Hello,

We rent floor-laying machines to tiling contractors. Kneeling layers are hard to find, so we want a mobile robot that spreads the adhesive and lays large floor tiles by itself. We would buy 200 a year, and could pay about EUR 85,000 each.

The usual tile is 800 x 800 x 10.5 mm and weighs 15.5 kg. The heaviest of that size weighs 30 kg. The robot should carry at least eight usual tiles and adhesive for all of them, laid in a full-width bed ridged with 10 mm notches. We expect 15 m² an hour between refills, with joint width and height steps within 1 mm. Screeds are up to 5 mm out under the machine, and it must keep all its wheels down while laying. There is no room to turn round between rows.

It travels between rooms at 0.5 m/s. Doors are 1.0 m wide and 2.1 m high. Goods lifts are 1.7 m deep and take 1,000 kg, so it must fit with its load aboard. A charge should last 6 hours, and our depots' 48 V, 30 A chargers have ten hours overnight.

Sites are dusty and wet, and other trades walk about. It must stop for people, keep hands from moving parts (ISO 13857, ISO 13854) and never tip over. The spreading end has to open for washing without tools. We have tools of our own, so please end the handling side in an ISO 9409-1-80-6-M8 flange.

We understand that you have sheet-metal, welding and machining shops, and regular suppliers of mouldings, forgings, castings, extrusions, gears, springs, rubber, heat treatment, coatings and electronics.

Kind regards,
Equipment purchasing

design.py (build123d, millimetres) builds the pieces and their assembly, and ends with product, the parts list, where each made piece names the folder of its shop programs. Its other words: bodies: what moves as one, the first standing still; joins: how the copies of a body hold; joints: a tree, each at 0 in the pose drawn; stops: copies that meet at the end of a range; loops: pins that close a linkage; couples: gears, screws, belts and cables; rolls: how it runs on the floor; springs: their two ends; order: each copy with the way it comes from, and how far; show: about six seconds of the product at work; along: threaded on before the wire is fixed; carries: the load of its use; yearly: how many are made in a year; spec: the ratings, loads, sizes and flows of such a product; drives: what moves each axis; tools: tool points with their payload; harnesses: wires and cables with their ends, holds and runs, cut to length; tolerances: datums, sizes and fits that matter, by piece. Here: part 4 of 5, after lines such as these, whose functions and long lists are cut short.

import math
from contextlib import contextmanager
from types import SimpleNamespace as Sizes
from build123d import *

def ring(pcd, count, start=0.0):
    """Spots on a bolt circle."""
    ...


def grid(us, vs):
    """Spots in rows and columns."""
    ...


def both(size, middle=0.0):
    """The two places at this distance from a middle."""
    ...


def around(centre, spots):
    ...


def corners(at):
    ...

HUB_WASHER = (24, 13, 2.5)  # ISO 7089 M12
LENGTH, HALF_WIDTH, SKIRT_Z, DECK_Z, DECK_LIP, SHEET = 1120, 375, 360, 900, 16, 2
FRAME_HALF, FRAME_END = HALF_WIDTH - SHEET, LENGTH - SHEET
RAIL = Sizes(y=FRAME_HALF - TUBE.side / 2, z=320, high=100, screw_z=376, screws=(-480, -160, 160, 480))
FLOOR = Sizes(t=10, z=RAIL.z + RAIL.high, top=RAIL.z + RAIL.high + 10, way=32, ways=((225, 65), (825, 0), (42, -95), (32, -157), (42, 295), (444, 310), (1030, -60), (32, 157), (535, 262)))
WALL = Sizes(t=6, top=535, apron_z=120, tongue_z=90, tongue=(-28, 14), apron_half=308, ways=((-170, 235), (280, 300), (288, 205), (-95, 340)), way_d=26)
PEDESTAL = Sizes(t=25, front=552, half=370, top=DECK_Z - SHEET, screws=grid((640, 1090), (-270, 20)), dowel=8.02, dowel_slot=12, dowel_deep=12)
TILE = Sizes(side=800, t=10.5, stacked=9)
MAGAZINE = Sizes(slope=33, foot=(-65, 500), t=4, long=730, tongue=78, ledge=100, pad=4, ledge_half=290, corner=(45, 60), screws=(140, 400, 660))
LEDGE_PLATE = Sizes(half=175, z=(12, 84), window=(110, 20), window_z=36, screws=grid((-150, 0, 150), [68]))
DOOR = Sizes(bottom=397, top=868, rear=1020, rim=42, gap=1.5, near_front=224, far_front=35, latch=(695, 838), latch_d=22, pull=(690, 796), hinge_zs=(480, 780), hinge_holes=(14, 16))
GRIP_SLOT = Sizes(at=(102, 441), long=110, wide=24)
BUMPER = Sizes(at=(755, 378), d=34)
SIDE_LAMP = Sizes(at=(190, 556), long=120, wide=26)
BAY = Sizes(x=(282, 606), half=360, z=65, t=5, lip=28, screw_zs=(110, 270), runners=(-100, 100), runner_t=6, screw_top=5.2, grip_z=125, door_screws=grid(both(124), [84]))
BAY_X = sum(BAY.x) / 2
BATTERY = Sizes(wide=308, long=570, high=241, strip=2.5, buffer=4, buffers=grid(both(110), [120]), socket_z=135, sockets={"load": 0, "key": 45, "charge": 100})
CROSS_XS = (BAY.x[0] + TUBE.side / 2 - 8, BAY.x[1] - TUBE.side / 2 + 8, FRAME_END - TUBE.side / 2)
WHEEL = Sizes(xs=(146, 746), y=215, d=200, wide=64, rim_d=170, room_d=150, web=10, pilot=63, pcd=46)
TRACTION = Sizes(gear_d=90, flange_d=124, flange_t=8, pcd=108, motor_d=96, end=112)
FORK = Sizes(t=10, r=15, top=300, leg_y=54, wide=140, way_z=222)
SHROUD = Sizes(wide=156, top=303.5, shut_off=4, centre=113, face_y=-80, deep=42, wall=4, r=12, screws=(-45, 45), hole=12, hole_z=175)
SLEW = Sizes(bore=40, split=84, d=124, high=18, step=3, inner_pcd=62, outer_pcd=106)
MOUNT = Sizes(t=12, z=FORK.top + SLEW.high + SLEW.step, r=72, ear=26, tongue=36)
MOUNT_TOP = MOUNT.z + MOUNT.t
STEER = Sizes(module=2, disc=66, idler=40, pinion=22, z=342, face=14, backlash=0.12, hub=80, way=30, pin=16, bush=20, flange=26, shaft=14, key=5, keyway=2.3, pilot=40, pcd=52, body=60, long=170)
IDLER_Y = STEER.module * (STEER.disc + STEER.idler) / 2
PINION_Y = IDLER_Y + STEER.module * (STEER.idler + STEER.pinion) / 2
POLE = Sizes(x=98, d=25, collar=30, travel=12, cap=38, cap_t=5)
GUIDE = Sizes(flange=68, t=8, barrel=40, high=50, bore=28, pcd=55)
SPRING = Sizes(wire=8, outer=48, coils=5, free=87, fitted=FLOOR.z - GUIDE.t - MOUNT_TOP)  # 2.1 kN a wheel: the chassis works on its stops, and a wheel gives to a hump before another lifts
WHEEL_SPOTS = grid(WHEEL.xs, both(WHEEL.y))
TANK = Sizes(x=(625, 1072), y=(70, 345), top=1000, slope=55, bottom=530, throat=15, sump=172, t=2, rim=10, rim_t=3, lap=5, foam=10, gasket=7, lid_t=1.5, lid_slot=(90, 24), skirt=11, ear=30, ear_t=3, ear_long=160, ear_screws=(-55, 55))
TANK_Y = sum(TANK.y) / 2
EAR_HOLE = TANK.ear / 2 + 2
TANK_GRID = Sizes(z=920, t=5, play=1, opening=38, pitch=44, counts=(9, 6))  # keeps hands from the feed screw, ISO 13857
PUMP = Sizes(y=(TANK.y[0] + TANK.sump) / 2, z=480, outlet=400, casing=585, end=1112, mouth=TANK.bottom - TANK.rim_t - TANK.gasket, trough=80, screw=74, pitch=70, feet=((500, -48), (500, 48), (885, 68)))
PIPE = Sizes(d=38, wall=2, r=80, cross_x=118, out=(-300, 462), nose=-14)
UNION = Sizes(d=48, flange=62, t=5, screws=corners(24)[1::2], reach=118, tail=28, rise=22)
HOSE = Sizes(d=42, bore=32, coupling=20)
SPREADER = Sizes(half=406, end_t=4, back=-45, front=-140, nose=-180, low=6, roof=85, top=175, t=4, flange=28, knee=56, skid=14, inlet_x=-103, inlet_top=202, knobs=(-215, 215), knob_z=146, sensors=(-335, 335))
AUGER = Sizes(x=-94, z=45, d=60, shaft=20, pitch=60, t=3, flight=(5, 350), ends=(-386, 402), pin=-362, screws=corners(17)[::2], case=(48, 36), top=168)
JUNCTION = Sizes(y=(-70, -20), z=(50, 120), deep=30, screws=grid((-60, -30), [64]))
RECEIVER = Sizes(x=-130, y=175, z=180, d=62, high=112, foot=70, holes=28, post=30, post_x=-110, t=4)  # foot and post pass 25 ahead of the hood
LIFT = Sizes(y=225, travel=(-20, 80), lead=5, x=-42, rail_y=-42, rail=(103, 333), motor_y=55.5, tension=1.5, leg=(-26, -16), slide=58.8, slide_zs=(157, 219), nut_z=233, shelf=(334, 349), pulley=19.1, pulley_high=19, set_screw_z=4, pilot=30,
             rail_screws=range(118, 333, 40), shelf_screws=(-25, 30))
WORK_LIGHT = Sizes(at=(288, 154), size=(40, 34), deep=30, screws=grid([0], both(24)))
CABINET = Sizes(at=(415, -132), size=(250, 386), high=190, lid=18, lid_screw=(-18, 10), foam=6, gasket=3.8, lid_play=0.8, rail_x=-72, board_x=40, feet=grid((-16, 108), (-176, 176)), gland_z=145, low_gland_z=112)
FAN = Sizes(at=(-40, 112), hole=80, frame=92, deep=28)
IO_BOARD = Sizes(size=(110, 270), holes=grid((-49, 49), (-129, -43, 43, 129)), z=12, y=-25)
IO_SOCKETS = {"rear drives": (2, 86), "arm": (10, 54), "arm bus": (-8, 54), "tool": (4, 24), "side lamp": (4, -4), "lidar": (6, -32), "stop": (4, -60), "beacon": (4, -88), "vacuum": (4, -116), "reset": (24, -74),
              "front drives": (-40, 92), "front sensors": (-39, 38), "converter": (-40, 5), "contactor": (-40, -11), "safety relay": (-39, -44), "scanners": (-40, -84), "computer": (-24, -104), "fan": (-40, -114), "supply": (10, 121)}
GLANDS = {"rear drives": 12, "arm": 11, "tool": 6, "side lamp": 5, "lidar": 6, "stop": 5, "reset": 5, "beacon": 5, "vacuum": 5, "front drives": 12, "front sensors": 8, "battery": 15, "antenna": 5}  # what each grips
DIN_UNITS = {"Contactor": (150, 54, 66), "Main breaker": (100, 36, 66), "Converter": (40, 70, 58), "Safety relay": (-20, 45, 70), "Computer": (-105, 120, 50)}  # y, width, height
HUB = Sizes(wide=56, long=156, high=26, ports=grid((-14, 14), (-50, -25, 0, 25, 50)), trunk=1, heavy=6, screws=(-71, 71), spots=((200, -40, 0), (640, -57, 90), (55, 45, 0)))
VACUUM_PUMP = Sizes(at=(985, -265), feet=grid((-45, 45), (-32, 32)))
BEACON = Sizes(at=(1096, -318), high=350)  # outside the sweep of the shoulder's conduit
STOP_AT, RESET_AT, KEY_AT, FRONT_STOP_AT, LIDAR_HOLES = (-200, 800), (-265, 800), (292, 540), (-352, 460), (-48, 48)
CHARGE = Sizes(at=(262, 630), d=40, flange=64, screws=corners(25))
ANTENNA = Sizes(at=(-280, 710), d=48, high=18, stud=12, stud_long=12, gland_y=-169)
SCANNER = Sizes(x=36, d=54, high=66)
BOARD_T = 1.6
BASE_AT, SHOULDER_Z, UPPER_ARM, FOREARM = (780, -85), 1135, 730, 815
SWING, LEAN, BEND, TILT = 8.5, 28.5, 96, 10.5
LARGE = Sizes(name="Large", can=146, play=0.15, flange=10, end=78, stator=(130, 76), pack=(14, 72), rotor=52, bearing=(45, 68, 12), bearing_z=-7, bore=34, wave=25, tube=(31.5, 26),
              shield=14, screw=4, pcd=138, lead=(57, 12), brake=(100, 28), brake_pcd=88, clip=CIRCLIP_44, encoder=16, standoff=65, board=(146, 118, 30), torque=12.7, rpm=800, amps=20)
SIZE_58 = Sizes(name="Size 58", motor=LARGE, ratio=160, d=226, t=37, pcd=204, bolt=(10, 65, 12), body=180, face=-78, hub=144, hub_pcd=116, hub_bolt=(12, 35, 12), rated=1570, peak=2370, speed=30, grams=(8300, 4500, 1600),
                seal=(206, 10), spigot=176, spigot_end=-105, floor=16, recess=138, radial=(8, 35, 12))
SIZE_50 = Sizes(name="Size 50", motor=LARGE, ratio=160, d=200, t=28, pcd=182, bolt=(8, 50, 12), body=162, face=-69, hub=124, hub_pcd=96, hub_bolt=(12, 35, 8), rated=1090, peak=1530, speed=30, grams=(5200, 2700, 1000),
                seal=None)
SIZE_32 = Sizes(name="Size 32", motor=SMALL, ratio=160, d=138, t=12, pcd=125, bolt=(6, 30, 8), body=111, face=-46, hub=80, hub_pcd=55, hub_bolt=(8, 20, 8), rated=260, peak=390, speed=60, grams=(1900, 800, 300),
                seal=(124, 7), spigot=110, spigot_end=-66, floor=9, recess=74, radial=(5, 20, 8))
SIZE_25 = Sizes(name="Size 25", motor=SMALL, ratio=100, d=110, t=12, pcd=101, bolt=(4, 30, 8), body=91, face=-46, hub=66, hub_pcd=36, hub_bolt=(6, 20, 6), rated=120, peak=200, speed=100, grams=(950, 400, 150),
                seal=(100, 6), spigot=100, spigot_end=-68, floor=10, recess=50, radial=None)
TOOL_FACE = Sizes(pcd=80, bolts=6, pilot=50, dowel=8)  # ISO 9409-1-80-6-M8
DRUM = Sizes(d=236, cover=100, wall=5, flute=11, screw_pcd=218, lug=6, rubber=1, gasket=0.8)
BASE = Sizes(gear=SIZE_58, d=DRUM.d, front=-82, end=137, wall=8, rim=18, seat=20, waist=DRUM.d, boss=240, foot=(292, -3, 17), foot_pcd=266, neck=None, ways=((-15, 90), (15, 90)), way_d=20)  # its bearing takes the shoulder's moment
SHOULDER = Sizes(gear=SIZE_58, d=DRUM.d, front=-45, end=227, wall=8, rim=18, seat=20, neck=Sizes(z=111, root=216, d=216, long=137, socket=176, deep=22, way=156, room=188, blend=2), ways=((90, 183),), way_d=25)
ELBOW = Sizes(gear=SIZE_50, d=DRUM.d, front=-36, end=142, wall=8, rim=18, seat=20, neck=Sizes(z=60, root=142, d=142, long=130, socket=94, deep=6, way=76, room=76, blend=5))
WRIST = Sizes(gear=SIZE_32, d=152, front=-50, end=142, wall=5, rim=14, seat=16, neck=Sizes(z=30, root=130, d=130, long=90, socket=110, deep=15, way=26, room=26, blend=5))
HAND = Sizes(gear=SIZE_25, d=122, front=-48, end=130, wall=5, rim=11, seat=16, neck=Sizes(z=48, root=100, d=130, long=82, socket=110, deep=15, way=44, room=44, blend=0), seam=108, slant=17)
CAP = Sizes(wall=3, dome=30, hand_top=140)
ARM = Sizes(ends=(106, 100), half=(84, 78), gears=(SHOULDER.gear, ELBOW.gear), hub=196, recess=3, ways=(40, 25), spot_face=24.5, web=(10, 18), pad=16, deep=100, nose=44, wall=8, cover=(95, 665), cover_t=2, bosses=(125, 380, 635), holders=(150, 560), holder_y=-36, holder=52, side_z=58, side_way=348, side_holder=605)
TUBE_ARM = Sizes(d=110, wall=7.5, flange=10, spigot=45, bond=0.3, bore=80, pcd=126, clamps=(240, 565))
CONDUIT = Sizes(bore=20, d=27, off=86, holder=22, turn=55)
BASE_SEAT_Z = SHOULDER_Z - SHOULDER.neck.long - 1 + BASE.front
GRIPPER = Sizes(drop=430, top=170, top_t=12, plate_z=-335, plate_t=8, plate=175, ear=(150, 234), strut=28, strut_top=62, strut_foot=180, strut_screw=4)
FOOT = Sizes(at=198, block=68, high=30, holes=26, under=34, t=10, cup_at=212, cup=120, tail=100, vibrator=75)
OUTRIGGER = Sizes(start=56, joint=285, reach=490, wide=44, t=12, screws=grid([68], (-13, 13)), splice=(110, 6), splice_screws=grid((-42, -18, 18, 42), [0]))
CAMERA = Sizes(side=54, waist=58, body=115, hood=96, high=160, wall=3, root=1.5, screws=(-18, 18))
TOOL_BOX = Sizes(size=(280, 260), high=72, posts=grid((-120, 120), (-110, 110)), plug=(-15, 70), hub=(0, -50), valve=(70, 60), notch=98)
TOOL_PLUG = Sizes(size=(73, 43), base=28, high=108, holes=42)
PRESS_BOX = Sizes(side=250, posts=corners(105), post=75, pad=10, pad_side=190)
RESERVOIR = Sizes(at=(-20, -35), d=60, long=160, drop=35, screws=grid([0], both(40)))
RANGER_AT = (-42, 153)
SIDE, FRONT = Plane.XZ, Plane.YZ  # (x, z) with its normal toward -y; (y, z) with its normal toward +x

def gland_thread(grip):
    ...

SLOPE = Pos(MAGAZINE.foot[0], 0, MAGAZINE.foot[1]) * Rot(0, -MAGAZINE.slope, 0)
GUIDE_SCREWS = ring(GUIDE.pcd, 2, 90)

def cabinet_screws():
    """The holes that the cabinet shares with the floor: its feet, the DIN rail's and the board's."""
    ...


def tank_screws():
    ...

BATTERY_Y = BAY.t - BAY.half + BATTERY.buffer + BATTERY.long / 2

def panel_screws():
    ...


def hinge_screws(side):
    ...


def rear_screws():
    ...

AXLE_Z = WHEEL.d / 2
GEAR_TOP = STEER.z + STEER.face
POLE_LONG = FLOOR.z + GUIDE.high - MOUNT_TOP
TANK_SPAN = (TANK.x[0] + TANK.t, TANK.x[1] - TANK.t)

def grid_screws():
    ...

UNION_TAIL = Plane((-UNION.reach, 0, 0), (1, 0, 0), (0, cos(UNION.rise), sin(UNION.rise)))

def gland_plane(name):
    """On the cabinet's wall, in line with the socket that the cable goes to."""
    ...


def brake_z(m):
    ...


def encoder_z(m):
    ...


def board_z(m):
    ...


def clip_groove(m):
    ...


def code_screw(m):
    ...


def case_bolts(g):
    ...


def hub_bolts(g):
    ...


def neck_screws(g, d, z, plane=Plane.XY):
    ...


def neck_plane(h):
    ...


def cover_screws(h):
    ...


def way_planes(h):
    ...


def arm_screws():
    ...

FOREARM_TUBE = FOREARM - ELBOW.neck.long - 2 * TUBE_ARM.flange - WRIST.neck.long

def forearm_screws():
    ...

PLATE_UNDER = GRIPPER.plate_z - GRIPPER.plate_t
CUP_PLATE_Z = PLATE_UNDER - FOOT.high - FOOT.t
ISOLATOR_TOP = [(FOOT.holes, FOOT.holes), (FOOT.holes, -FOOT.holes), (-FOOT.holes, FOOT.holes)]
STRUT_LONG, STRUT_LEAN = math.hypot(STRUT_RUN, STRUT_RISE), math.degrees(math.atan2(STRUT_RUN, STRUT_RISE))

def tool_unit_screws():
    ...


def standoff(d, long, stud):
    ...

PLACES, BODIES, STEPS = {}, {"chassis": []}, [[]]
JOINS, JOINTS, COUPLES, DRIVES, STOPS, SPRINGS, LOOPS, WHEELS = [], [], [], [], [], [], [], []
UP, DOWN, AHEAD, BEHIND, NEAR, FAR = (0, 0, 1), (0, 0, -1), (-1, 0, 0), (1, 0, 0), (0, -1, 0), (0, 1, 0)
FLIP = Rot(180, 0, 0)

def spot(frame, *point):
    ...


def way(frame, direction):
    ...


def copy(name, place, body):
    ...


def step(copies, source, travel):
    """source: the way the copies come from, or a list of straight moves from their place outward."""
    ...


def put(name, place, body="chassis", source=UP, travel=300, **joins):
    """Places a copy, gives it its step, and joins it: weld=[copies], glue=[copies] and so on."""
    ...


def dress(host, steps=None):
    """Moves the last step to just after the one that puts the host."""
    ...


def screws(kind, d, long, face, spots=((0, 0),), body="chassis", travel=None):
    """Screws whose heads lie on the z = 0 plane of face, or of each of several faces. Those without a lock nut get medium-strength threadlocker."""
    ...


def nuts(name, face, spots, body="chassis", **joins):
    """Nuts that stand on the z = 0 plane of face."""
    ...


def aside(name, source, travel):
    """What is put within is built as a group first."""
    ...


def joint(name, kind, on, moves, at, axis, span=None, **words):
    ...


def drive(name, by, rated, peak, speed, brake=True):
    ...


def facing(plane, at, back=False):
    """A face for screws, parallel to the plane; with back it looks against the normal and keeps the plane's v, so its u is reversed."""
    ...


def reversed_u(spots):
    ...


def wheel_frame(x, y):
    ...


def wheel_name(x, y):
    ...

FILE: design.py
def fit_wheel_module(x, y):
    name, at = wheel_name(x, y), wheel_frame(x, y)
    mount, fork, wheel, idler, pinion = (f"{name} {part}" for part in ("mount", "fork", "wheel", "idler", "pinion"))
    axle, outboard = at * Pos(0, 0, AXLE_Z) * SIDE.location, way(at, NEAR)
    poles, sleeves = grid(both(POLE.x), [0]), []
    for pole in poles:
        sleeves.append(put("Guide sleeve", at * Pos(*pole, FLOOR.z), source=[(0, 0, -GUIDE.high - 1), tuple(way(at, (-pole[0], 0, 0))), (0, 0, -400)]))
        screws("Cap", 6, 16, at * Pos(*pole, FLOOR.top), GUIDE_SCREWS)
        put("Guide bush", at * Pos(*pole, FLOOR.z), travel=60, press=sleeves[-1:])
    with aside(f"{name} module", DOWN, 500):
        put("Fork", at, fork)
        put("Floor grommet", at * facing(SIDE, -FORK.leg_y) * Pos(0, FORK.way_z), fork, way(at, FAR), 20)
        put("Floor grommet", at * Pos(0, 0, FORK.top - FORK.t), fork, UP, 20)
        motor, output = step([copy("Traction drive", axle, fork), copy("Traction output", axle, wheel)], way(at, FAR), 120)
        screws("Cap", 6, 18, axle * Pos(0, 0, -FORK.leg_y - TRACTION.flange_t) * FLIP, ring(TRACTION.pcd, 6), fork)
        with aside(f"{name} tyred wheel", outboard, 120):
            rim = put("Wheel rim", axle, wheel)
            tyre = put("Tyre", axle, wheel, outboard, glue=[rim])
        screws("Cap", 8, 20, axle * Pos(0, 0, WHEEL.wide / 2), ring(WHEEL.pcd, 5), wheel)
        put("Shroud", at * Pos(0, SHROUD.face_y + SHROUD.deep, SHROUD.centre) * SIDE.location, fork, outboard)
        screws("Button", 5, 12, at * facing(SIDE, -SHROUD.face_y), grid(SHROUD.screws, [FORK.top - FORK.t / 2]), fork)
        step([copy("Slewing inner ring", at * Pos(0, 0, FORK.top), fork), copy("Slewing outer ring", at * Pos(0, 0, FORK.top), mount)], UP, 50)
        with aside(f"{name} mount plate", UP, 250):
            put("Wheel mount", at * Pos(0, 0, MOUNT.z), mount)
            posts = step([copy("Guide pole", at * Pos(*pole, MOUNT_TOP), mount) for pole in poles], UP, 50)
            screws("Cap", 12, 30, at * Pos(0, 0, MOUNT.z) * FLIP, poles, mount)
            pinion_at = at * Pos(0, PINION_Y, 0) * Rot(0, 0, -90)
            servo, shaft = step([copy("Steering drive", pinion_at * Pos(0, 0, MOUNT.z), mount), copy("Steering shaft", pinion_at * Pos(0, 0, MOUNT.z), pinion)], DOWN, 60)
            screws("Cap", 5, 20, pinion_at * Pos(0, 0, MOUNT_TOP), ring(STEER.pcd, 4, 45), mount)
        screws("Cap", 6, 25, at * Pos(0, 0, MOUNT_TOP), ring(SLEW.outer_pcd, 6), mount)
        disc = put("Steering disc", at * Rot(0, 0, 90), fork)
        screws("Cap", 8, 65, at * Pos(0, 0, GEAR_TOP), ring(SLEW.inner_pcd, 4, 45), fork)
        with aside(f"{name} bushed idler", UP, 200):
            gear = put("Idler gear", at * Pos(0, IDLER_Y, 0) * Rot(0, 0, 90 + 180 / STEER.idler), idler)
            put("Idler bush", at * Pos(0, IDLER_Y, MOUNT_TOP), idler, DOWN, press=[gear])
        put("Idler pin", at * Pos(0, IDLER_Y, MOUNT_TOP), mount)
        small = put("Steering pinion", pinion_at, pinion)
        put("End washer", pinion_at * Pos(0, 0, GEAR_TOP), pinion)
        screws("Cap", 5, 12, pinion_at * Pos(0, 0, GEAR_TOP + 2), body=pinion)
        for pole in poles:
            spring = put("Wheel spring", at * Pos(*pole, MOUNT_TOP), mount)
            SPRINGS.append({"copy": spring, "from": [mount, spot(at, *pole, MOUNT_TOP)], "to": ["chassis", spot(at, *pole, MOUNT_TOP + SPRING.fitted)]})
    caps = step([copy("Pole cap", at * Pos(*pole, MOUNT_TOP + POLE_LONG), mount) for pole in poles], UP, 30)
    screws("Cap", 8, 20, at * Pos(0, 0, MOUNT_TOP + POLE_LONG + POLE.cap_t), poles, mount)
    joint(f"{name} spring", "slide", "chassis", mount, spot(at, POLE.x, 0, FLOOR.top), UP, (0, POLE.travel))
    joint(f"{name} steering", "hinge", mount, fork, spot(at, 0, 0, MOUNT.z), UP, (-100, 100))
    joint(wheel, "hinge", fork, wheel, spot(at, 0, 0, AXLE_Z), FAR)
    joint(idler, "hinge", mount, idler, spot(at, 0, IDLER_Y, STEER.z), UP)
    joint(pinion, "hinge", mount, pinion, spot(at, 0, PINION_Y, STEER.z), UP)
    STOPS.append({"joint": f"{name} spring", "at": POLE.travel, "between": [posts[0], sleeves[0]]})
    STOPS.append({"joint": f"{name} spring", "at": 0, "between": [caps[0], sleeves[0]]})
    COUPLES.append({"follows": idler, "drive": f"{name} steering", "ratio": -STEER.disc / STEER.idler, "between": [gear, disc]})
    COUPLES.append({"follows": pinion, "drive": idler, "ratio": -STEER.idler / STEER.pinion, "between": [small, gear]})
    drive(f"{name} steering", (servo, shaft), 75, 120, 60, brake=False)  # the driver limits the peak to what the teeth bear
    drive(wheel, (motor, output), 50, 150, 290)
    WHEELS.append([wheel, tyre])


CABINET_AT = Pos(*CABINET.at, FLOOR.top)
IO_BOARD_AT = CABINET_AT * Pos(CABINET.board_x, IO_BOARD.y, SHEET + IO_BOARD.z)


def fit_button(name, face, wall):
    put(name, face, source=way(face, UP), travel=60)
    put("Ring nut", face * Pos(0, 0, -wall - 6), source=way(face, DOWN), travel=40)


def fit_electrics():
    feet, rail_ends, posts = cabinet_screws()
    cabinet = put("Cabinet", CABINET_AT)
    for y in both(CABINET.size[1] / 2 - SHEET):
        nuts("Clinch nut", CABINET_AT * Pos(CABINET.lid_screw[0], y, CABINET.high - CABINET.lid_screw[1]) * Rot(math.copysign(90, y), 0, 0), [(0, 0)], press=cabinet)
    screws("Cap", 6, 12, CABINET_AT * Pos(0, 0, SHEET), feet)
    rail = put("DIN rail", CABINET_AT * Pos(CABINET.rail_x, 0, SHEET))
    screws("Button", 5, 12, CABINET_AT * Pos(0, 0, SHEET + 1), rail_ends)
    for name, (y, _, _) in DIN_UNITS.items():
        put(name, CABINET_AT * Pos(CABINET.rail_x, y, SHEET), snap=[rail])
    step([copy(standoff(3, IO_BOARD.z, 10), CABINET_AT * Pos(*at, SHEET), "chassis") for at in posts], UP, 200)
    put("IO board", IO_BOARD_AT)
    screws("Button", 3, 8, IO_BOARD_AT * Pos(0, 0, BOARD_T), IO_BOARD.holes)
    for name, side in (("Cabinet fan", -1), ("Cabinet filter", 1)):  # they carry 70 W off at 6 K
        put(name, CABINET_AT * Pos(FAN.at[0], side * CABINET.size[1] / 2, FAN.at[1]) * Rot(-90 * side, 0, 0), source=(0, side, 0), travel=50, snap=[cabinet])
    for name, (x, y, turn) in zip(("Drive hub", "Drive hub", "Safety hub"), HUB.spots):
        at = Pos(x, y, FLOOR.top) * Rot(0, 0, turn)
        put(name, at, travel=60)
        screws("Cap", 4, 12, at * Pos(0, 0, 4), grid([0], HUB.screws), travel=50)
    put("Vacuum pump", Pos(*VACUUM_PUMP.at, FLOOR.top), travel=60)
    screws("Cap", 5, 16, Pos(*VACUUM_PUMP.at, FLOOR.top + 6), VACUUM_PUMP.feet)
    step([copy("Corner scanner", Pos(SCANNER.x, y, RAIL.z), "chassis") for y in both(RAIL.y)], DOWN, 30)
    fit_button("Stop button", facing(FRONT, 0, True) * Pos(*reversed_u([FRONT_STOP_AT])[0]), WALL.t)
    put("Safety lidar", Pos(CROSS_XS[2], 0, RAIL.z), source=BEHIND)
    screws("Cap", 5, 12, Pos(CROSS_XS[2], 0, RAIL.z - 5) * FLIP, grid([0], LIDAR_HOLES))
    runners = Pos(BAY_X, BATTERY_Y, BAY.z + BAY.t)
    step([copy("Battery runner", runners * Pos(x, 0, 0), "chassis") for x in BAY.runners], FAR, 750)
    screws("Sunk", 5, 10, runners * Pos(0, 0, BAY.screw_top), grid(BAY.runners, both(250)))
    for k, (x, s) in enumerate(zip(BAY.x, (1, -1)), 1):  # they guide the battery with half a millimetre of play
        put("Battery strip", Pos(x + s * BAY.t, BATTERY_Y, (BAY.z + RAIL.z) / 2) * Rot(0, 90 * s, 0), source=FAR, travel=750, glue=["Battery bay-1"])
        put("Battery strip", Pos(x + s * 16, BATTERY_Y, RAIL.z) * FLIP, source=FAR, travel=750, glue=[f"Cross tube-{k}"])
    for x, z in BATTERY.buffers:  # the door presses the battery against them
        put("Bumper", Pos(BAY_X + x, BAY.t - BAY.half, z) * Rot(-90, 0, 0), source=FAR, travel=750, glue=["Bay end-1"])
    put("Battery", runners * Pos(0, 0, BAY.runner_t), source=FAR, travel=750)


def fit_adhesive_supply():
    """The tank is TIG welded. It drains wholly into the pump's trough, and is rinsed in place by pumping water through."""
    at = Pos(0, PUMP.y, PUMP.z)
    pipe = put("Feed pipe", Pos(), source=BEHIND, travel=30)
    pump, rotor = step([copy("Adhesive pump", at, "chassis"), copy("Pump rotor", at, "pump rotor")], [(30, 0, 0), (0, 0, 12), (700, 0, 0)], None)
    JOINS.append([pipe, pump, "crimp"])  # here, in the union and in the coupling a nut closes a compression ring on the pipe, and undoes again
    put("Hose union", Pos(0, *PIPE.out), source=AHEAD, crimp=[pipe])
    screws("Cap", 6, 12, facing(FRONT, -UNION.t, True), reversed_u(around(PIPE.out, UNION.screws)))
    screws("Cap", 8, 18, Pos(0, PUMP.y, FLOOR.top + 8), PUMP.feet, travel=130)
    joint("pump", "hinge", "chassis", "pump rotor", (TANK.x[1], PUMP.y, PUMP.z), BEHIND)
    drive("pump", (pump, rotor), 40, 120, 900, brake=False)
    put("Tank gasket", Pos(0, 0, PUMP.mouth), travel=30, glue=[pump])  # squeezed by 30 %; it takes up the errors of frame and tank
    put("Deck cover", Pos())
    screws("Button", 6, 12, Pos(0, 0, DECK_Z), PEDESTAL.screws)
    with aside("tank", UP, 500):
        shell = put("Tank shell", Pos())
        walls = [shell]
        for x, ear, out in ((TANK.x[0], Pos(TANK.x[0], TANK_Y, DECK_Z) * Rot(0, 0, 180), AHEAD), (TANK_SPAN[1], Pos(TANK.x[1], TANK_Y, DECK_Z), BEHIND)):
            walls.append(put("Tank end", Pos(x, 0, 0), source=out, weld=[shell]))
            put("Tank ear", ear, source=out, weld=walls[-1:])
        walls.append(put("Tank back", Pos(), source=NEAR, weld=walls[1:]))
        put("Tank outlet", Pos(0, 0, TANK.bottom - TANK.rim_t), source=DOWN, weld=walls)
        for k, x in enumerate(TANK_SPAN):  # two more ears, inside, carry the grid
            ledge = Pos(x, TANK_Y, TANK_GRID.z) * Rot(0, 0, 180 * k) * FLIP
            with aside(f"grid ear {k + 1}", UP, 150):
                ear = put("Tank ear", ledge, weld=[walls[k + 1]])
                nuts("Weld nut", ledge * Pos(0, 0, TANK.ear_t), grid([EAR_HOLE], TANK.ear_screws), weld=ear)
        grid_at = Pos(sum(TANK.x) / 2, TANK_Y, TANK_GRID.z)
        put("Tank grid", grid_at)
        step([copy("Grid screw", grid_at * Pos(*p, TANK_GRID.t), "chassis") for p in grid_screws()], UP, 120)
    screws("Cap", 6, 20, Pos(0, 0, DECK_Z + TANK.ear_t), tank_screws())
    put("Tank lid", Pos(sum(TANK.x) / 2, TANK_Y, TANK.top + TANK.lid_t) * FLIP, rests=walls)


def next_joint(output, housing, after):
    """The frame of the joint whose neck sits on this output."""
    return output * Plane((-after.neck.z, 0, housing.front - 1 - after.neck.long), (0, 0, 1), (1, 0, 0)).location


J1 = Pos(*BASE_AT, BASE_SEAT_Z) * Rot(0, 180, 0)
OUT1 = J1 * Rot(0, 0, -90 - SWING)
J2 = next_joint(OUT1, BASE, SHOULDER)
OUT2 = J2 * Rot(0, 0, 180 + LEAN)
ARM_AT = OUT2 * Pos(0, 0, SIZE_58.face) * FLIP
OUT3 = OUT2 * Pos(UPPER_ARM, 0, SIZE_58.face - SIZE_50.face)
J3 = OUT3 * Rot(0, 0, BEND)
FOREARM_AT = J3 * neck_plane(ELBOW).location
J4 = J3 * Pos(FOREARM, 0, ELBOW.neck.z - WRIST.neck.z) * Rot(0, 0, 180)
OUT4 = J4 * Rot(0, 0, 90 + TILT - LEAN - BEND)
J5 = next_joint(OUT4, WRIST, WRIST)
OUT5 = J5 * Rot(0, 0, -90)
J6 = next_joint(OUT5, WRIST, HAND)
OUT6 = J6 * Rot(0, 0, -SWING)
TOOL = OUT6 * Pos(0, 0, SIZE_25.spigot_end)


def fit_cartridge(name, h, at, output, fixed, turning, span, inverted=False):
    """Builds one joint's drive on the bench, and bolts it into its housing. Reducer, brake and encoder slide on the shaft's flats, and come off again with their circlip or screws."""
    g, m, spinner = h.gear, h.gear.motor, f"{name} rotor"
    rear, front = way(at, UP), way(at, DOWN)
    with aside(f"{name} cartridge", front, 320):
        can = put(f"{g.name} motor can", at, fixed)
        stator = put(f"{m.name} stator", at, fixed, rear, glue=[can])
        with aside(f"{name} rotor set", rear, 200):
            shaft = put(f"{m.name} rotor shaft", at, spinner)
            rotor = put(f"{m.name} rotor", at, spinner, rear, glue=[shaft])
            outers = []
            for z, source in ((m.bearing_z, front), (m.end - 2, rear)):
                inner, outer = step([copy(f"{m.name} bearing inner", at * Pos(0, 0, z), spinner), copy(f"{m.name} bearing outer", at * Pos(0, 0, z), fixed)], source, 100)
                JOINS.append([inner, shaft, "press"])
                outers.append(outer)
        JOINS.append([outers[0], can, "glue"])  # retaining compound: warm aluminium would let a pressed ring go
        put(f"{m.name} end shield", at, fixed, rear, glue=outers[1:])
        step([copy(standoff(m.screw, m.standoff, m.shield + 2 * m.screw), at * Pos(*p, brake_z(m)), fixed) for p in ring(m.pcd, 4, 45)], rear, 100)
        wave = put(f"{g.name} wave generator", at, spinner, front, 80)
        put(f"{m.name} circlip", at * Pos(0, 0, clip_groove(m)[0]), spinner, front, 20, snap=[shaft])
        _, flexspline = step([copy(f"{g.name} reducer case", at, fixed), copy(f"{g.name} flexspline", output, turning)], front, 80)
        put("Shoulder cable tube" if g is SIZE_58 else f"{m.name} cable tube", output, turning, rear, glue=[flexspline])
        step([copy(f"{m.name} brake", at, fixed), copy(f"{m.name} brake disc", at, spinner)], rear, 100)
        step([copy(f"{m.name} encoder head", at, fixed), copy(f"{m.name} motor code ring", at, spinner), copy(f"{m.name} output code ring", output, turning)], rear, 100)
        put("Set screw", output * facing(FRONT, m.tube[0] / 2) * Pos(*code_screw(m)), turning, way(output, BEHIND), 20)
        screws("Cap", m.screw, 55 if m is LARGE else 40, at * Pos(0, 0, encoder_z(m) + m.encoder), ring(m.brake_pcd, 3, 30), fixed)
        put(f"{m.name} driver board", at * Pos(0, 0, board_z(m)), fixed, rear)
        screws("Button", m.screw, 8, at * Pos(0, 0, board_z(m) + BOARD_T), ring(m.pcd, 4, 45), fixed)
    screws("Cap", *g.bolt[:2], at * Pos(0, 0, -m.flange - g.t) * FLIP, case_bolts(g), fixed)
    joint(name, "hinge", *((turning, fixed) if inverted else (fixed, turning)), spot(at, 0, 0, g.face), front if h is BASE else rear, span)
    joint(spinner, "hinge", fixed, spinner, spot(at, 0, 0, 0), front if h is BASE or inverted else rear)
    COUPLES.append({"follows": spinner, "drive": name, "ratio": -g.ratio, "between": [wave, flexspline], "unit": True})
    drive(name, (stator, rotor), g.rated, g.peak, g.speed)


def fit_flange(name, h, housing, at, output, fixed, turning):
    g = h.gear
    put(f"{g.name} lip seal", at * Pos(0, 0, h.front + 1), fixed, way(at, DOWN), 40, press=[housing])
    put(name, output, turning, way(at, DOWN), 60)
    screws("Cap", *g.hub_bolt[:2], output * Pos(0, 0, g.face - g.floor) * FLIP, hub_bolts(g), turning)


def screw_neck(h, g, at, body):
    planes = neck_screws(g, h.neck.d, h.neck.long - h.neck.deep / 2, neck_plane(h))
    screws("Sunk", *g.radial[:2], [at * plane.location for plane in planes], body=body)


def bolt_upper_arm(g, x):
    """55 kN a screw, which hardened washers spread on the casting."""
    pad = ARM_AT * Pos(x, 0, ARM.pad)
    step([copy("Hub washer", pad * Pos(*at), "upper arm") for at in hub_bolts(g)], way(pad, UP), 100)
    screws("Cap", *g.hub_bolt[:2], pad * Pos(0, 0, HUB_WASHER[2]), hub_bolts(g), "upper arm", 100)


CLAMP_PLACES = [FOREARM_AT * Pos(0, 0, z) * Rot(0, 0, -CONDUIT.turn) for z in TUBE_ARM.clamps]
HOLDER_PLACES = [ARM_AT * Pos(x, ARM.holder_y, ARM.web[1]) * Rot(0, -90, 0) for x in ARM.holders]


def fit_arm():
    with aside("base joint", UP, 300):
        base = put("Base housing", J1)
        for at in around(BASE_AT, ring(BASE.foot_pcd, 2)):
            put("Base dowel", Pos(*at, PEDESTAL.top - 10), source=DOWN, travel=30, press=[base])
        fit_cartridge("base", BASE, J1, OUT1, "chassis", "turret", (-165 - SWING, 230 - SWING))
        fit_flange("Turret flange", BASE, base, J1, OUT1, "chassis", "turret")
    screws("Cap", 12, 40, J1 * Pos(0, 0, BASE.foot[1]) * FLIP, ring(BASE.foot_pcd, 8, 22.5))
    with aside("shoulder joint", UP, 100):
        put("Shoulder housing", J2, "turret")
        fit_cartridge("shoulder", SHOULDER, J2, OUT2, "turret", "upper arm", (-75 - LEAN, 150 - LEAN))
    screw_neck(SHOULDER, BASE.gear, J2, "turret")
    put("Upper arm", ARM_AT, "upper arm", way(ARM_AT, UP), 100)
    bolt_upper_arm(SHOULDER.gear, 0)
    with aside("elbow joint", way(J3, UP), 100):
        put("Elbow housing", J3, "forearm")
        fit_cartridge("elbow", ELBOW, J3, OUT3, "forearm", "upper arm", (-130 - BEND, 165 - BEND), inverted=True)  # folded further, the forearm would meet the shoulder
    bolt_upper_arm(ELBOW.gear, UPPER_ARM)
    step([copy("Tall conduit holder", place, "upper arm") for place in HOLDER_PLACES], way(ARM_AT, UP), 120)
    flange_at, outward = FOREARM_AT * Pos(0, 0, ELBOW.neck.long), way(FOREARM_AT, UP)
    tube_at = flange_at * Pos(0, 0, TUBE_ARM.flange)
    flange = put("Forearm flange", flange_at, "forearm", outward, 60)
    screws("Cap", 6, 22, tube_at, ring(TUBE_ARM.pcd, 12, 15), "forearm")
    tube = put("Forearm tube", tube_at, "forearm", outward, 60, glue=[flange])
    for place in CLAMP_PLACES:
        put("Band clamp", place, "forearm", outward, 550, clamp=[tube])
    put("Forearm nose", tube_at * Pos(0, 0, FOREARM_TUBE), "forearm", outward, 60, glue=[tube])
    screws("Sunk", 5, 16, [tube_at * plane.location for plane in sum(forearm_screws(), [])], body="forearm")
    # These are the wrist drives' own ranges. With the gripper on, the controller's zone holds wrist 1 to -135..75 and wrist 2 to 40 each way,
    # over which the conduit doesn't kink, and keeps outriggers and tile off the forearm
    pitch = LEAN + BEND - 90 - TILT
    for name, h, at, output, fixed, turning, span in (("wrist 1", WRIST, J4, OUT4, "forearm", "wrist", (pitch - 210, pitch + 105)), ("wrist 2", WRIST, J5, OUT5, "wrist", "hand", (-180, 180)),
                                                      ("wrist 3", HAND, J6, OUT6, "hand", "gripper", (SWING - 180, SWING + 180))):
        with aside(f"{name} joint", way(at, AHEAD), 60):
            housing = put("Wrist housing" if h is WRIST else "Hand housing", at, fixed)
            fit_cartridge(name, h, at, output, fixed, turning, span)
            fit_flange("Wrist flange" if h is WRIST else "Tool flange", h, housing, at, output, fixed, turning)
        screw_neck(h, SIZE_32, at, fixed)


DECK_PLATE = TOOL * Pos(0, 0, GRIPPER.plate_z)
CAMERA_PLACES = [TOOL * Rot(0, 0, angle) * Pos(OUTRIGGER.reach, 0, 0) for angle in (45, 135)]
TOOL_PLUG_AT = DECK_PLATE * Pos(*TOOL_BOX.plug, TOOL_BOX.high)
FOOT_PLACES = [TOOL * Rot(0, 0, turn) * Pos(FOOT.at, FOOT.at, CUP_PLATE_Z) * Rot(0, 0, 45) for turn in range(0, 360, 90)]


def fit_gripper():
    body, up, down = "gripper", way(TOOL, UP), way(TOOL, DOWN)
    put("Tool dowel", TOOL * Pos(TOOL_FACE.pcd / 2, 0, -8), body, down, 30, press=["Tool flange-1"])
    with aside("gripper", down, 40):
        under, sole = TOOL * Pos(0, 0, PLATE_UNDER), TOOL * Pos(0, 0, PRESS_BOX.pad - GRIPPER.drop)
        put("Lower plate", under, body)
        put("Reservoir", under * Pos(*RESERVOIR.at), body, down)
        screws("Cap", 4, 10, under * Pos(*RESERVOIR.at, -4) * FLIP, RESERVOIR.screws, body, 80)
        step([copy(standoff(4, PRESS_BOX.post, 7), under * Pos(*at) * FLIP, body) for at in PRESS_BOX.posts], down, 100)
        put("Sensor hub", DECK_PLATE * Pos(*TOOL_BOX.hub) * Rot(0, 0, 90), body, up)
        put("Valve block", DECK_PLATE * Pos(*TOOL_BOX.valve), body, up)
        put("Laser ranger", DECK_PLATE * Pos(*RANGER_AT), body, up)
        screws("Cap", 4, 12, DECK_PLATE * Pos(0, 0, 4), tool_unit_screws(), body)
        step([copy(standoff(4, TOOL_BOX.high - SHEET, 7), DECK_PLATE * Pos(*at), body) for at in TOOL_BOX.posts], up, 100)
        with aside("tool box", up, 300):
            box = put("Tool box", DECK_PLATE * Pos(0, 0, TOOL_BOX.high) * FLIP, body)
            nuts("Clinch nut", TOOL_PLUG_AT * Pos(0, 0, -SHEET) * FLIP, grid(both(TOOL_PLUG.holes), [0]), body, press=box)
        screws("Button", 4, 8, DECK_PLATE * Pos(0, 0, TOOL_BOX.high), TOOL_BOX.posts, body)
        socket = put("Tool socket", TOOL_PLUG_AT, body, up)
        screws("Button", 4, 8, TOOL_PLUG_AT * Pos(0, 0, 4), grid(both(TOOL_PLUG.holes), [0]), body)
        step([copy("Strut", DECK_PLATE * Rot(0, 0, turn) * Pos(GRIPPER.strut_foot, GRIPPER.strut_foot) * Rot(0, 0, 45) * Rot(0, -STRUT_LEAN, 0), body) for turn in range(0, 360, 90)], up, 300)
        screws("Sunk", 8, 22, TOOL * Pos(0, 0, PLATE_UNDER) * FLIP, corners(GRIPPER.strut_foot - GRIPPER.strut_screw), body)
        top = put("Top plate", TOOL, body, up)
        screws("Sunk", 8, 25, TOOL, corners(GRIPPER.strut_top + GRIPPER.strut_screw), body)
        put("Pilot ring", TOOL, body, up, press=[top])
        for foot in FOOT_PLACES:
            block_at = foot * Pos(0, 0, FOOT.t) * Rot(0, 0, -45)
            with aside(f"foot {FOOT_PLACES.index(foot) + 1}", way(foot, BEHIND), 250):
                put("Cup plate", foot, body)
                put("Vibrator", foot * Pos(-FOOT.vibrator, 0, FOOT.t), body, up)
                screws("Cap", 4, 12, foot * Pos(-FOOT.vibrator, 0, FOOT.t + 4), grid([0], both(20)), body)
                put("Isolator", block_at, body, up)
                screws("Cap", 6, 20, foot * FLIP, grid([0], both(FOOT.under)), body)
                cup_at = foot * Pos((FOOT.cup_at - FOOT.at) * math.sqrt(2), 0, -GRIPPER.drop - CUP_PLATE_Z)
                step([copy("Cup holder", cup_at, body), copy("Cup lip", cup_at, body)], down, 40)
            screws("Cap", 6, 16, block_at * Pos(0, 0, FOOT.high + GRIPPER.plate_t), ISOLATOR_TOP, body)
        for angle, at in zip((45, 135), CAMERA_PLACES):
            with aside(f"outrigger {angle}", up, 300):
                splice = TOOL * Rot(0, 0, angle) * Pos(OUTRIGGER.joint, 0, 0)
                put("Outrigger splice", splice, body)
                for name in ("Outrigger", "Outrigger tip"):
                    put(name, TOOL * Rot(0, 0, angle), body, up)
                screws("Button", 6, 16, splice * Pos(0, 0, -OUTRIGGER.splice[1]) * FLIP, OUTRIGGER.splice_screws, body)
            screws("Button", 6, 22, TOOL * Rot(0, 0, angle) * Pos(0, 0, OUTRIGGER.t), OUTRIGGER.screws, body)
            housing = put("Camera housing", at, body, down)
            put("Camera", at * Pos(0, 0, -CAMERA.wall), body, down)
            screws("Cap", 4, 22, at * Pos(0, 0, OUTRIGGER.t), grid(CAMERA.screws, [0]), body)
            put("Camera light", at * Pos(0, 0, -CAMERA.high), body, down, glue=[housing])
        wire_gripper()
        press_box = put("Press box", sole, body, down)
        screws("Button", 4, 8, sole * FLIP, PRESS_BOX.posts, body)
        put("Press pad", TOOL * Pos(0, 0, -GRIPPER.drop), body, down, glue=[press_box])
    screws("Cap", 8, 25, TOOL * Pos(0, 0, -GRIPPER.top_t) * FLIP, ring(TOOL_FACE.pcd, TOOL_FACE.bolts, 30), body)
    put("Tool plug", TOOL_PLUG_AT, body, up, 20, snap=[socket])


def close_arm():
    """The drum covers squeeze their gaskets by a fifth; the wrist's caps go on with liquid gasket."""
    for h, at, body in ((BASE, J1, "chassis"), (SHOULDER, J2, "turret"), (ELBOW, J3, "forearm")):
        put("Drum gasket", at * Pos(0, 0, h.end), body, way(at, UP), 105)
        put("Drum cover", at * Pos(0, 0, h.end + DRUM.gasket), body, way(at, UP), 105)
        screws("Cap", 5, 18, at * Pos(0, 0, h.end + DRUM.gasket + DRUM.lug), cover_screws(h), body, DRUM.cover + 20)
    for at, body in ((J4, "forearm"), (J5, "wrist")):
        put("Wrist cap", at * Pos(0, 0, WRIST.end), body, way(at, UP), 60)
        screws("Cap", 3, 10, at * Pos(0, 0, WRIST.end + CAP.wall), cover_screws(WRIST), body, 40)
    put("Hand cap", J6, "hand", way(J6, UP), 80)
    screws("Cap", 3, 10, J6 * Pos(0, 0, HAND.seam + CAP.wall), cover_screws(HAND), "hand", 45)
    put("Upper arm cover", ARM_AT * Pos(0, 0, ARM.deep), "upper arm", way(ARM_AT, UP), 60)
    screws("Button", 5, 12, ARM_AT * Pos(0, 0, ARM.deep + ARM.cover_t), arm_screws(), "upper arm")


SIDE_LAMP_AT = facing(SIDE, -HALF_WIDTH) * Pos(*SIDE_LAMP.at) * Rot(0, 0, MAGAZINE.slope) * Rot(0, 180, 0)


def fit_side(side, out):
    """A side panel with its hinged door."""
    near, door, cam = out == NEAR, f"{side} door", f"{side} latch"
    sheet, skin = Pos(0, -FRAME_HALF if near else HALF_WIDTH, 0), facing(SIDE, HALF_WIDTH * -out[1], not near)
    seen = (lambda spots: spots) if near else reversed_u
    latch_at, inward = skin * Pos(*seen([DOOR.latch])[0]), [-c for c in out]
    with aside(f"{side} side", out, 100):
        panel, inside = put(f"{side.title()} panel", sheet), skin * Pos(0, 0, -SHEET) * Rot(0, 180, 0)
        nuts("Clinch nut", inside, reversed_u(seen(hinge_screws(1))), press=panel)
        for z in DOOR.hinge_zs:
            at = Pos(DOOR.rear, out[1] * HALF_WIDTH, z) * (Pos() if near else FLIP)
            step([copy("Hinge frame leaf", at, "chassis"), copy("Hinge door leaf", at, door)], out, 60)
        screws("Button", 4, 8, skin * Pos(0, 0, 3), seen(hinge_screws(1)))
        with aside(f"{side} door leaf", inward, 60):
            leaf = put(f"{side.title()} door", sheet, door)
            nuts("Clinch nut", inside, reversed_u(seen(hinge_screws(-1))), door, press=leaf)
        screws("Button", 4, 8, skin * Pos(0, 0, 3), seen(hinge_screws(-1)), door)
        lock = put("Latch body", latch_at, door, out)
        put("Ring nut", latch_at * Pos(0, 0, -SHEET - 6), door, inward, 20)
        tongue = put("Latch cam", latch_at, cam, inward, 20)
    screws("Button", 5, 10, skin, seen(panel_screws()))
    if near:
        put("Finger grip", skin * Pos(*GRIP_SLOT.at), source=out, snap=[panel])
        put("Bumper", skin * Pos(*BUMPER.at), source=out, glue=[panel])
    else:
        put("Side lamp", SIDE_LAMP_AT, door, out, snap=[leaf])
        put("Finger grip", skin * Pos(*seen([DOOR.pull])[0]), door, out, snap=[leaf])
    joint(door, "hinge", "chassis", door, (DOOR.rear, out[1] * (HALF_WIDTH + 5.5), DOOR.hinge_zs[0]), UP if near else DOWN, (0, 110), after={cam: 90}, holds_by="hand")
    joint(cam, "hinge", door, cam, spot(latch_at, 0, 0, 0), out, (0, 90), holds_by=[tongue, lock])


def fit_rear():
    with aside("rear panel", BEHIND, 100):
        put("Rear panel", Pos(FRAME_END, 0, 0))
        for name, at in (("Stop button", STOP_AT), ("Reset button", RESET_AT), ("Key switch", KEY_AT)):
            fit_button(name, facing(FRONT, LENGTH) * Pos(*at), SHEET)
        put("Antenna", facing(FRONT, LENGTH) * Pos(*ANTENNA.at), source=BEHIND, travel=30)
        nuts("Gland nut M12", facing(FRONT, FRAME_END, True), reversed_u([ANTENNA.at]))
        put("Charge inlet", facing(FRONT, LENGTH) * Pos(*CHARGE.at), source=BEHIND)
        screws("Button", 4, 12, facing(FRONT, LENGTH + 4), around(CHARGE.at, CHARGE.screws))
        nuts("Lock nut", facing(FRONT, FRAME_END, True), reversed_u(around(CHARGE.at, CHARGE.screws)))
    screws("Button", 5, 10, facing(FRONT, LENGTH), rear_screws())
    step([copy(name, Pos(*BEACON.at, DECK_Z), "chassis") for name in ("Beacon pole", "Beacon dome")], UP, 60)

def close_up():
    top = CABINET_AT * Pos(0, 0, CABINET.high)
    walls = [top * Pos(CABINET.lid_screw[0], y, -CABINET.lid_screw[1]) * Rot(math.copysign(90, -y), 0, 0) for y in both(CABINET.size[1] / 2)]
    for wall in walls:
        put("Lid washer", wall, source=way(wall, UP), travel=10, glue=["Cabinet-1"])
        dress("Cabinet-1")
    with aside("cabinet lid", [(0, 0, 25), (0, -500, 0)], None):
        lid = put("Cabinet lid", top * Pos(0, 0, CABINET.gasket + SHEET) * FLIP)
        put("Cabinet gasket", top * Pos(0, 0, CABINET.gasket - CABINET.foam), source=DOWN, glue=[lid])
    screws("Button", 4, 8, [wall * Pos(0, 0, CABINET.lid_play + SHEET) for wall in walls])
    fit_side("near", NEAR)
    with aside("bay door", FAR, 300):
        door, skin = put("Bay door", Pos()), facing(SIDE, -BAY.half - 1, True) * Pos(-BAY_X, 0)
        put("Door bar", skin * Pos(0, BAY.door_screws[0][1], -SHEET - 4), source=NEAR)
        screws("Button", 4, 6, skin, BAY.door_screws)
    spots = grid([BAY.half - BAY.lip + 10], BAY.screw_zs)
    screws("Button", 5, 8, facing(FRONT, BAY.x[1] + SHEET), spots)
    screws("Button", 5, 8, facing(FRONT, BAY.x[0] - SHEET, True), reversed_u(spots))
    put("Finger grip", skin * Pos(0, BAY.grip_z), source=FAR, snap=[door])
    square = way(SLOPE, UP)
    with aside("magazine", square, 60):
        under = put("Magazine", SLOPE)
        put("Ledge plate", SLOPE, source=way(SLOPE, AHEAD), travel=30)
        screws("Button", 4, 8, SLOPE * facing(FRONT, -2 * MAGAZINE.t - MAGAZINE.pad, True), LEDGE_PLATE.screws)
    screws("Sunk", 5, 12, SLOPE, grid(MAGAZINE.screws, both(RAIL.y)))
    put("Ledge pad", SLOPE, source=way(SLOPE, BEHIND), travel=30, glue=[under])
    for k in range(TILE.stacked):
        under = put("Tile", SLOPE * Pos(TILE.side / 2, 0, k * TILE.t), source=NEAR, travel=850, rests=[under])
    put("Tile", TOOL * Pos(0, 0, -GRIPPER.drop - TILE.t), "gripper", way(TOOL, NEAR), 850)  # held by the cups' vacuum, and let go once it is laid


HARNESSES, WORLD = [], Pos()
DRIVE_CABLE, SENSOR_CABLE, PAIR_CABLE = {"kind": "6x0.34 twisted pair robot cable", "d": 7}, {"kind": "4x0.25 robot cable", "d": 4.8}, {"kind": "2x0.5 flex cable", "d": 4.8}
BUS_CABLE, TRUNK_CABLE, THIN_CABLE = {"kind": "4x0.14 twisted pair robot cable", "d": 3.6}, {"kind": "10x1.5 twisted pair cable", "d": 11.8}, {"kind": "4x0.14 robot cable", "d": 3.4}
SCANNER_CABLE, SAFETY_CABLE, CHARGE_CABLE = {"kind": "6x0.25 robot cable", "d": 5.6}, {"kind": "12x0.25 cable", "d": 7.6}, {"kind": "2x10 flex cable", "d": 14.1}
COAX = {"kind": "low-loss coax 50 ohm", "d": 5}
SUPPLY_HOSE, CUP_HOSE = {"kind": "PU hose 6x4", "d": 6}, {"kind": "PU hose 4x2.5", "d": 4}
COLOURS = ("red", "black", "white", "blue", "yellow", "orange", "grey", "violet", "brown", "pink", "green", "turquoise")
SIGNALS = ("CAN", "STO", "OSSD", "ENC", "FIELD", "TEST", "CHAIN", "RESET", "MIRROR")
CARTRIDGES = {"base": (BASE, J1, 1), "shoulder": (SHOULDER, J2, 2), "elbow": (ELBOW, J3, 3), "wrist 1": (WRIST, J4, 1), "wrist 2": (WRIST, J5, 2), "wrist 3": (HAND, J6, 3)}
HOUSED_IN = {"base": "chassis", "shoulder": "turret", "elbow": "forearm", "wrist 1": "forearm", "wrist 2": "wrist", "wrist 3": "hand"}

# The free lengths of each harness, from plug to hold to plug
FREE_LENGTHS = {
    "front near traction": [585], "front near steering": [545], "front far traction": [655], "front far steering": [465], "rear near traction": [605],
    "rear near steering": [560], "rear far traction": [635, 225], "rear far steering": [580], "near lift": [540], "far lift": [370, 355], "pump": [405],
    "spreader": [525, 410], "near scanner": [105, 330, 125], "far scanner": [300, 175], "front stop": [205, 260], "work light": [155, 380], "near receiver": [185, 135],
    "near level sensor": [73, 190], "far receiver": [185, 215], "far level sensor": [73, 125, 160], "auger": [82, 190], "adhesive hose": [465], "battery": [630, 140],
    "breaker to contactor": [125], "contactor to board": [200], "breaker to converter": [110], "converter to board": [130], "contactor coil": [230],
    "safety relay": [150], "scanners": [200], "computer": [145], "fan": [85], "front drives": [195, 180], "rear drives": [160, 195], "front sensors": [200, 405],
    "lidar": [150, 310, 135, 390], "stop": [150, 385, 255, 165], "reset": [120, 445, 230, 155], "beacon": [150, 390, 265, 175], "vacuum": [150, 310, 145],
    "antenna": [280, 275, 145, 400], "key switch": [205, 200, 195, 395], "charge": [390, 80, 475], "base motor": [170], "base brake": [95], "base encoder": [80], "shoulder motor": [170],
    "shoulder brake": [95], "shoulder encoder": [80], "elbow motor": [170], "elbow brake": [95], "elbow encoder": [80], "wrist 1 motor": [110], "wrist 1 brake": [80],
    "wrist 1 encoder": [65], "wrist 2 motor": [110], "wrist 2 brake": [80], "wrist 2 encoder": [65], "wrist 3 motor": [110], "wrist 3 brake": [80],
    "wrist 3 encoder": [65], "arm supply": [46, 65, 115, 340, 90, 67, 62, 34], "base to shoulder": [60, 60, 444, 67, 62, 34],
    "shoulder to elbow": [60, 60, 485, 265, 715, 340, 60, 60], "elbow to wrist 1": [61, 34, 70, 825, 42, 41, 23], "wrist 1 to 2": [35, 35, 265, 42, 41, 23],
    "wrist 2 to 3": [35, 35, 255, 42, 41, 23], "vibrator 1": [345], "cup hose 1": [310], "vibrator 2": [345], "cup hose 2": [420], "vibrator 3": [280],
    "cup hose 3": [535], "vibrator 4": [280], "cup hose 4": [425], "camera light 1": [140], "camera 1": [150, 200, 265, 415], "camera light 2": [140],
    "camera 2": [150, 200, 265, 415], "ranger": [225], "valve": [80], "tool socket": [120], "reservoir hose": [160], "valve hose": [72],
    "tool": [150, 225, 610, 130, 779, 870, 425, 590, 940, 335, 1160], "side lamp": [150, 310, 145, 150, 285, 270, 230, 230, 210, 145],
}


def end(on, by, frame, at, out, **ways):
    return {"on": on, "by": by, "at": spot(frame, *at), **{word: way(frame, Vector(*v).normalized()) for word, v in {"out": out, **ways}.items()}}


def hold(frame, at, along, **holder):
    return {**holder, "at": spot(frame, *at), "along": way(frame, Vector(*along).normalized())}


def jacket_end(frame, at, along, body="chassis"):
    return hold(frame, at, along, by="strip", body=body)


def led(frame, *points):
    return [spot(frame, *p) for p in points]


def tie_mount(on, at, along, normal=UP, frame=WORLD, d=4.8, body="chassis", after=None):
    place = frame * Plane(at, along, normal).location
    mount = put("Tie mount", place, body, way(place, UP), 10, glue=[on])
    dress("Wall grommet-1" if on in ("Floor plate-1", "Front wall-1", "Pedestal plate-1") else after or on)
    return hold(place, (0, 0, 5.1 + d / 2), BEHIND, tie=mount)


def gland(place, grip, *onward):
    """onward: the rest of its way out, once it is off its thread."""
    return hold(place, (0, 0, 5), UP, by=put(f"Gland {grip}", place, source=[tuple(way(place, (0, 0, 20))), *onward]))


def base_gland(k, grip):
    return gland(J1 * way_planes(BASE)[k].location, grip, (0, 0, -100), (0, -400, 0))


def conduit_fitting(place, body):
    return hold(place, (0, 0, 18), UP, by=put("Conduit fitting", place, body, way(place, UP), 15))


def harness(name, ends, *runs, **contents):
    """A run lists ends, holds and points in turn; a word before them is its cover."""
    labels, lengths, laid = dict(ends), iter(FREE_LENGTHS.get(name, ())), []
    for run in runs:
        cover, via = {"cover": run[0]} if isinstance(run[0], str) else {}, []
        for station in run[len(cover):]:
            if isinstance(station, dict):
                label = next((label for label, known in labels.items() if known is station), f"hold{len(labels) - len(ends) + 1}")
                labels[label] = station
                via += [label] if station is run[-1] else [label, next(lengths, 0)]
            else:
                via.append(list(station))
        laid.append({"via": via, **cover})
    HARNESSES.append({"name": name, "after": STEPS[-1][-1]["put"][-1], "ends": ends, "holds": {label: h for label, h in labels.items() if label not in ends}, "runs": laid, **contents})


def cores(nets, amps):
    return [[net, str(pin), str(pin), COLOURS[pin - 1], 0.05 if net.startswith(SIGNALS) else amps] for pin, net in enumerate(nets.split(), 1)]


def wires(nets, size, amps, start="a", finish="b"):
    colour = lambda net, usual: "black" if net == "GND" else "red" if net[0] == "+" else usual
    return [[net, f"{start}.{pin}", f"{finish}.{pin}", f"{size} {colour(net, COLOURS[int(pin) + 1])}", load] for net, pin, _, _, load in cores(nets, amps)]


def cable(name, kind, amps, *run, nets=None):
    harness(name, {"a": run[0], "b": run[-1]}, run, cables=[{**kind, "from": "a", "to": "b", **({"cores": cores(nets, amps)} if nets else {"amps": amps} if amps else {})}])


def drive_lead(name, amps, *run, kind=DRIVE_CABLE, mm2=1.5):
    """Two heavy cores for 48 V, and a light pair each for CAN and torque-off."""
    cable(name, kind, amps, *run, nets="+48V GND CANH CANL STO1 STO2")
    for core in HARNESSES[-1]["cables"][0]["cores"][:2]:
        core[3] += f" {mm2} mm2"


def leads(name, nets, size, amps, *run, cover=()):
    harness(name, {"a": run[0], "b": run[-1]}, [*cover, *run], wires=wires(nets, size, amps))


def threaded(plug):
    """A plug that goes on after its cable has passed a gland or bore."""
    return {**plug, "fitted_in_place": True}


def io_plug(name):
    return threaded({"board": "IO board-1", "ref": f"J{list(IO_SOCKETS).index(name) + 1}", "keyed": "coding tabs"})


def cabinet_gland(name):
    place = CABINET_AT * gland_plane(name).location
    grip = gland(place, GLANDS[name])
    dress("Cabinet-1")
    put(f"Gland nut M{gland_thread(GLANDS[name])}", place * Pos(0, 0, -SHEET - 4), source=way(place, DOWN), travel=12)
    dress(grip["by"])
    return grip


def port(hub, k, by=None, **angled):
    kind, number = hub.split("-")
    return {**end(hub, by or ("M12 power 6" if kind == "Drive hub" else "M8 4"), PLACES[kind][int(number) - 1], (*HUB.ports[k], HUB.high), UP, **angled), "keyed": "numbered sleeves"}


def wire_drives():
    on_pump = tie_mount("Adhesive pump-1", (PUMP.casing + 18, PUMP.y, PUMP.mouth), FAR, d=DRIVE_CABLE["d"])
    for k, ((x, y), traction, steering) in enumerate(zip(WHEEL_SPOTS, (0, 4, 0, 8), (8, 9, 5, 7))):
        name, at, hub, hole = wheel_name(x, y), wheel_frame(x, y), f"Drive hub-{k // 2 + 1}", FLOOR.ways[k // 2]
        plug = port(hub, traction)
        over = [(x, y + 3, 495), (700, 228, 545), (635, 205, 540), on_pump, (606, 60, 545), (612, 5, 572)] if k == 3 else [spot(at, 0, 10, 505), ((x + plug["at"][0]) / 2, (y + plug["at"][1]) / 2, 558)]
        drive_lead(f"{name} traction", 10, end(f"Traction drive-{k + 1}", "lead", at, (0, 92, AXLE_Z + TRACTION.motor_d / 2), UP), *led(at, (0, 63, FORK.way_z - 7), (0, 35, FORK.way_z + 7), (0, 0, FORK.top - 5), (0, 0, FLOOR.top)), *over, plug)
        plug, outlet = port(hub, steering), (x + STEER.body / 2, y - math.copysign(PINION_Y, y), 190)
        drive_lead(f"{name} steering", 5, end(f"Steering drive-{k + 1}", "lead", WORLD, outlet, BEHIND), (hole[0], outlet[1], 245), (hole[0] - math.copysign(5, y), hole[1], FLOOR.z),
                   (hole[0] - math.copysign(5, y), hole[1] + 8, 490), ((hole[0] + plug["at"][0]) / 2, (hole[1] + plug["at"][1]) / 2, 550 - math.copysign(8, y)), plug)
    for k, (side, y, hole, over) in enumerate((("near", -LIFT.y, FLOOR.ways[2], [(52, -90, 500), (115, -65, 560)]), ("far", LIFT.y, FLOOR.ways[4], [(58, 292, 480), (90, 270, 478), tie_mount("Floor plate-1", (98, 200, FLOOR.top), FAR, d=DRIVE_CABLE["d"]), (105, 140, 520), (150, 40, 575)]))):
        drive_lead(f"{side} lift", 2.5, end(f"Lift motor-{k + 1}", "lead", WORLD, (LIFT.x + 20, *WALL.ways[k]), BEHIND), (WALL.t, *WALL.ways[k]), (32, (2 * WALL.ways[k][0] + hole[1]) / 3, WALL.ways[k][1] + 35),
                   (hole[0] + 4, hole[1], FLOOR.z), *over, port("Drive hub-1", 2 + k))
    drive_lead("pump", 18, end("Adhesive pump-1", "lead", WORLD, (940, PUMP.y - 64, PUMP.z + 15), NEAR), (915, 0, 525), (810, -40, 590), (710, -46, 585), port("Drive hub-2", HUB.heavy, "M23 6"),
               kind={"kind": "6x0.34 twisted pair cable", "d": 10.5}, mm2=4)
    trunk = tie_mount("Front wall-1", (0, -25, 345), FAR, AHEAD, d=DRIVE_CABLE["d"])  # a loop under the hood follows the lifts
    drive_lead("spreader", 3, threaded(port("Drive hub-1", 5)), (195, -105, 560), (120, -125, 575), (48, -108, 500), (38, -100, FLOOR.z), (26, -106, 360), (WALL.t / 2, *WALL.ways[3]), (-12, -65, 342), trunk,
               (-15, 70, 315), (-25, 128, 225), (-30, 105, 135), junction_port(1, 108, "M12 power 6"))


def junction_port(side, z, by="M8 4"):
    return {**end("Junction box-1", by, WORLD, (SPREADER.back + JUNCTION.deep / 2, JUNCTION.y[side > 0], z), (0, side, 0)), "keyed": "numbered sleeves"}


def wire_spreader():
    s = SPREADER
    roof = lambda x, y, d=SENSOR_CABLE["d"]: tie_mount("Spreader box-1", (x, y, s.roof), FAR, d=d, body="spreader", after="Junction box-1")
    for k, (name, side, zs) in enumerate((("near", -1, (112, 98)), ("far", 1, (88, 72))), 1):
        mirrored = lambda *points: [(x, side * y, z) for x, y, z in points]
        cable(f"{name} receiver", SENSOR_CABLE, 0.1, end(f"Laser receiver-{k}", "lead", WORLD, (RECEIVER.x, side * (RECEIVER.y + RECEIVER.d / 2), RECEIVER.z + 15), (0, side, 0)),
              *mirrored((-108, 246, 181), (-96, 260, 142), (-84, 242, 102)), roof(-79, side * 208), *mirrored((-76, 165, 95)), junction_port(side, zs[0]))
        cable(f"{name} level sensor", SENSOR_CABLE, 0.05, end(f"Level sensor-{k}", "lead", WORLD, (s.inlet_x, s.sensors[k - 1] - side * 6, s.roof + 22), (0, -side, 0)),
              roof(-71, side * 270), roof(-62, 150) if side > 0 else (-69, -185, 93), junction_port(side, zs[1]))
    drive_lead("auger", 2.5, end("Auger drive-1", "lead", WORLD, (AUGER.x + 15, AUGER.case[1] - s.half, s.roof + 14), FAR), roof(-59, -294, DRIVE_CABLE["d"]), (-54, -205, 94), junction_port(-1, 80, "M12 power 6"))


def fit_hose():
    """Wire-spiral hose in one wide bow, which follows the lifts."""
    cable("adhesive hose", {"kind": "grey mortar hose", "d": HOSE.d}, 0, end("Hose union-1", "fitting", Pos(0, *PIPE.out) * UNION_TAIL.location, (0, 0, UNION.tail), UP), (-114, -140, 480), (-107, -25, 375),
          end("Hose coupling-1", "fitting", PLACES["Hose coupling"][0], (0, 0, HOSE.coupling), UP))


def wire_front_sensors():
    hub, wall = "Safety hub-1", lambda y, z, d=SCANNER_CABLE["d"]: tie_mount("Front wall-1", (WALL.t, y, z), FAR, BEHIND, d=d)
    for k, (side, s, *run) in enumerate((("near", -1, (24, -290, 295), wall(-235, 295), (18, -180, 305), (28, -158, 350), (*FLOOR.ways[3], FLOOR.top), (24, -148, 490), wall(-95, 520), (28, -35, 525), port(hub, 0, "M8 6")),
                                         ("far", 1, (36, 297, 335), (37, 295, FLOOR.top), (20, 282, 490), wall(215, 502), (22, 110, 520), port(hub, 3, "M8 6"))), 1):
        cable(f"{side} scanner", SCANNER_CABLE, 0.15, end(f"Corner scanner-{k}", "lead", WORLD, (SCANNER.x, s * (RAIL.y - SCANNER.d / 2 + 3), RAIL.z - 25), (0, -s, 0)), *run,
              nets=f"+24V_SENSORS GND OSSD{2 * k + 1} OSSD{2 * k + 2} FIELD1 FIELD2")
    cable("front stop", SENSOR_CABLE, 0.05, end("Stop button-1", "lead", PLACES["Stop button"][0], (0, 0, -40), DOWN), (70, -340, 480), (70, -305, 508), (30, -265, 508), wall(-215, 505, SENSOR_CABLE["d"]),
          (38, -150, 528), (62, -50, 535), port(hub, 5), nets="TEST1 CHAIN1 TEST2 CHAIN2")
    cable("work light", PAIR_CABLE, 0.4, end("Work light-1", "lead", PLACES["Work light"][0], (-22, -2, WORK_LIGHT.size[1] / 2), UP), (WALL.t / 2, *WALL.ways[2]), (26, 265, 218), wall(205, 245, PAIR_CABLE["d"]),
          (22, 160, 290), (*FLOOR.ways[7], FLOOR.top), (38, 150, 500), (42, 120, 522), port(hub, 4))


def terminals(unit, x, by="ferrule", pitch=12, y=0):
    at, _, high = DIN_UNITS[unit]
    return {**end(f"{unit}-1", by, CABINET_AT, (CABINET.rail_x + x, at + y, SHEET + high), UP, row=FAR), **({"pitch": pitch} if by == "ferrule" else {})}
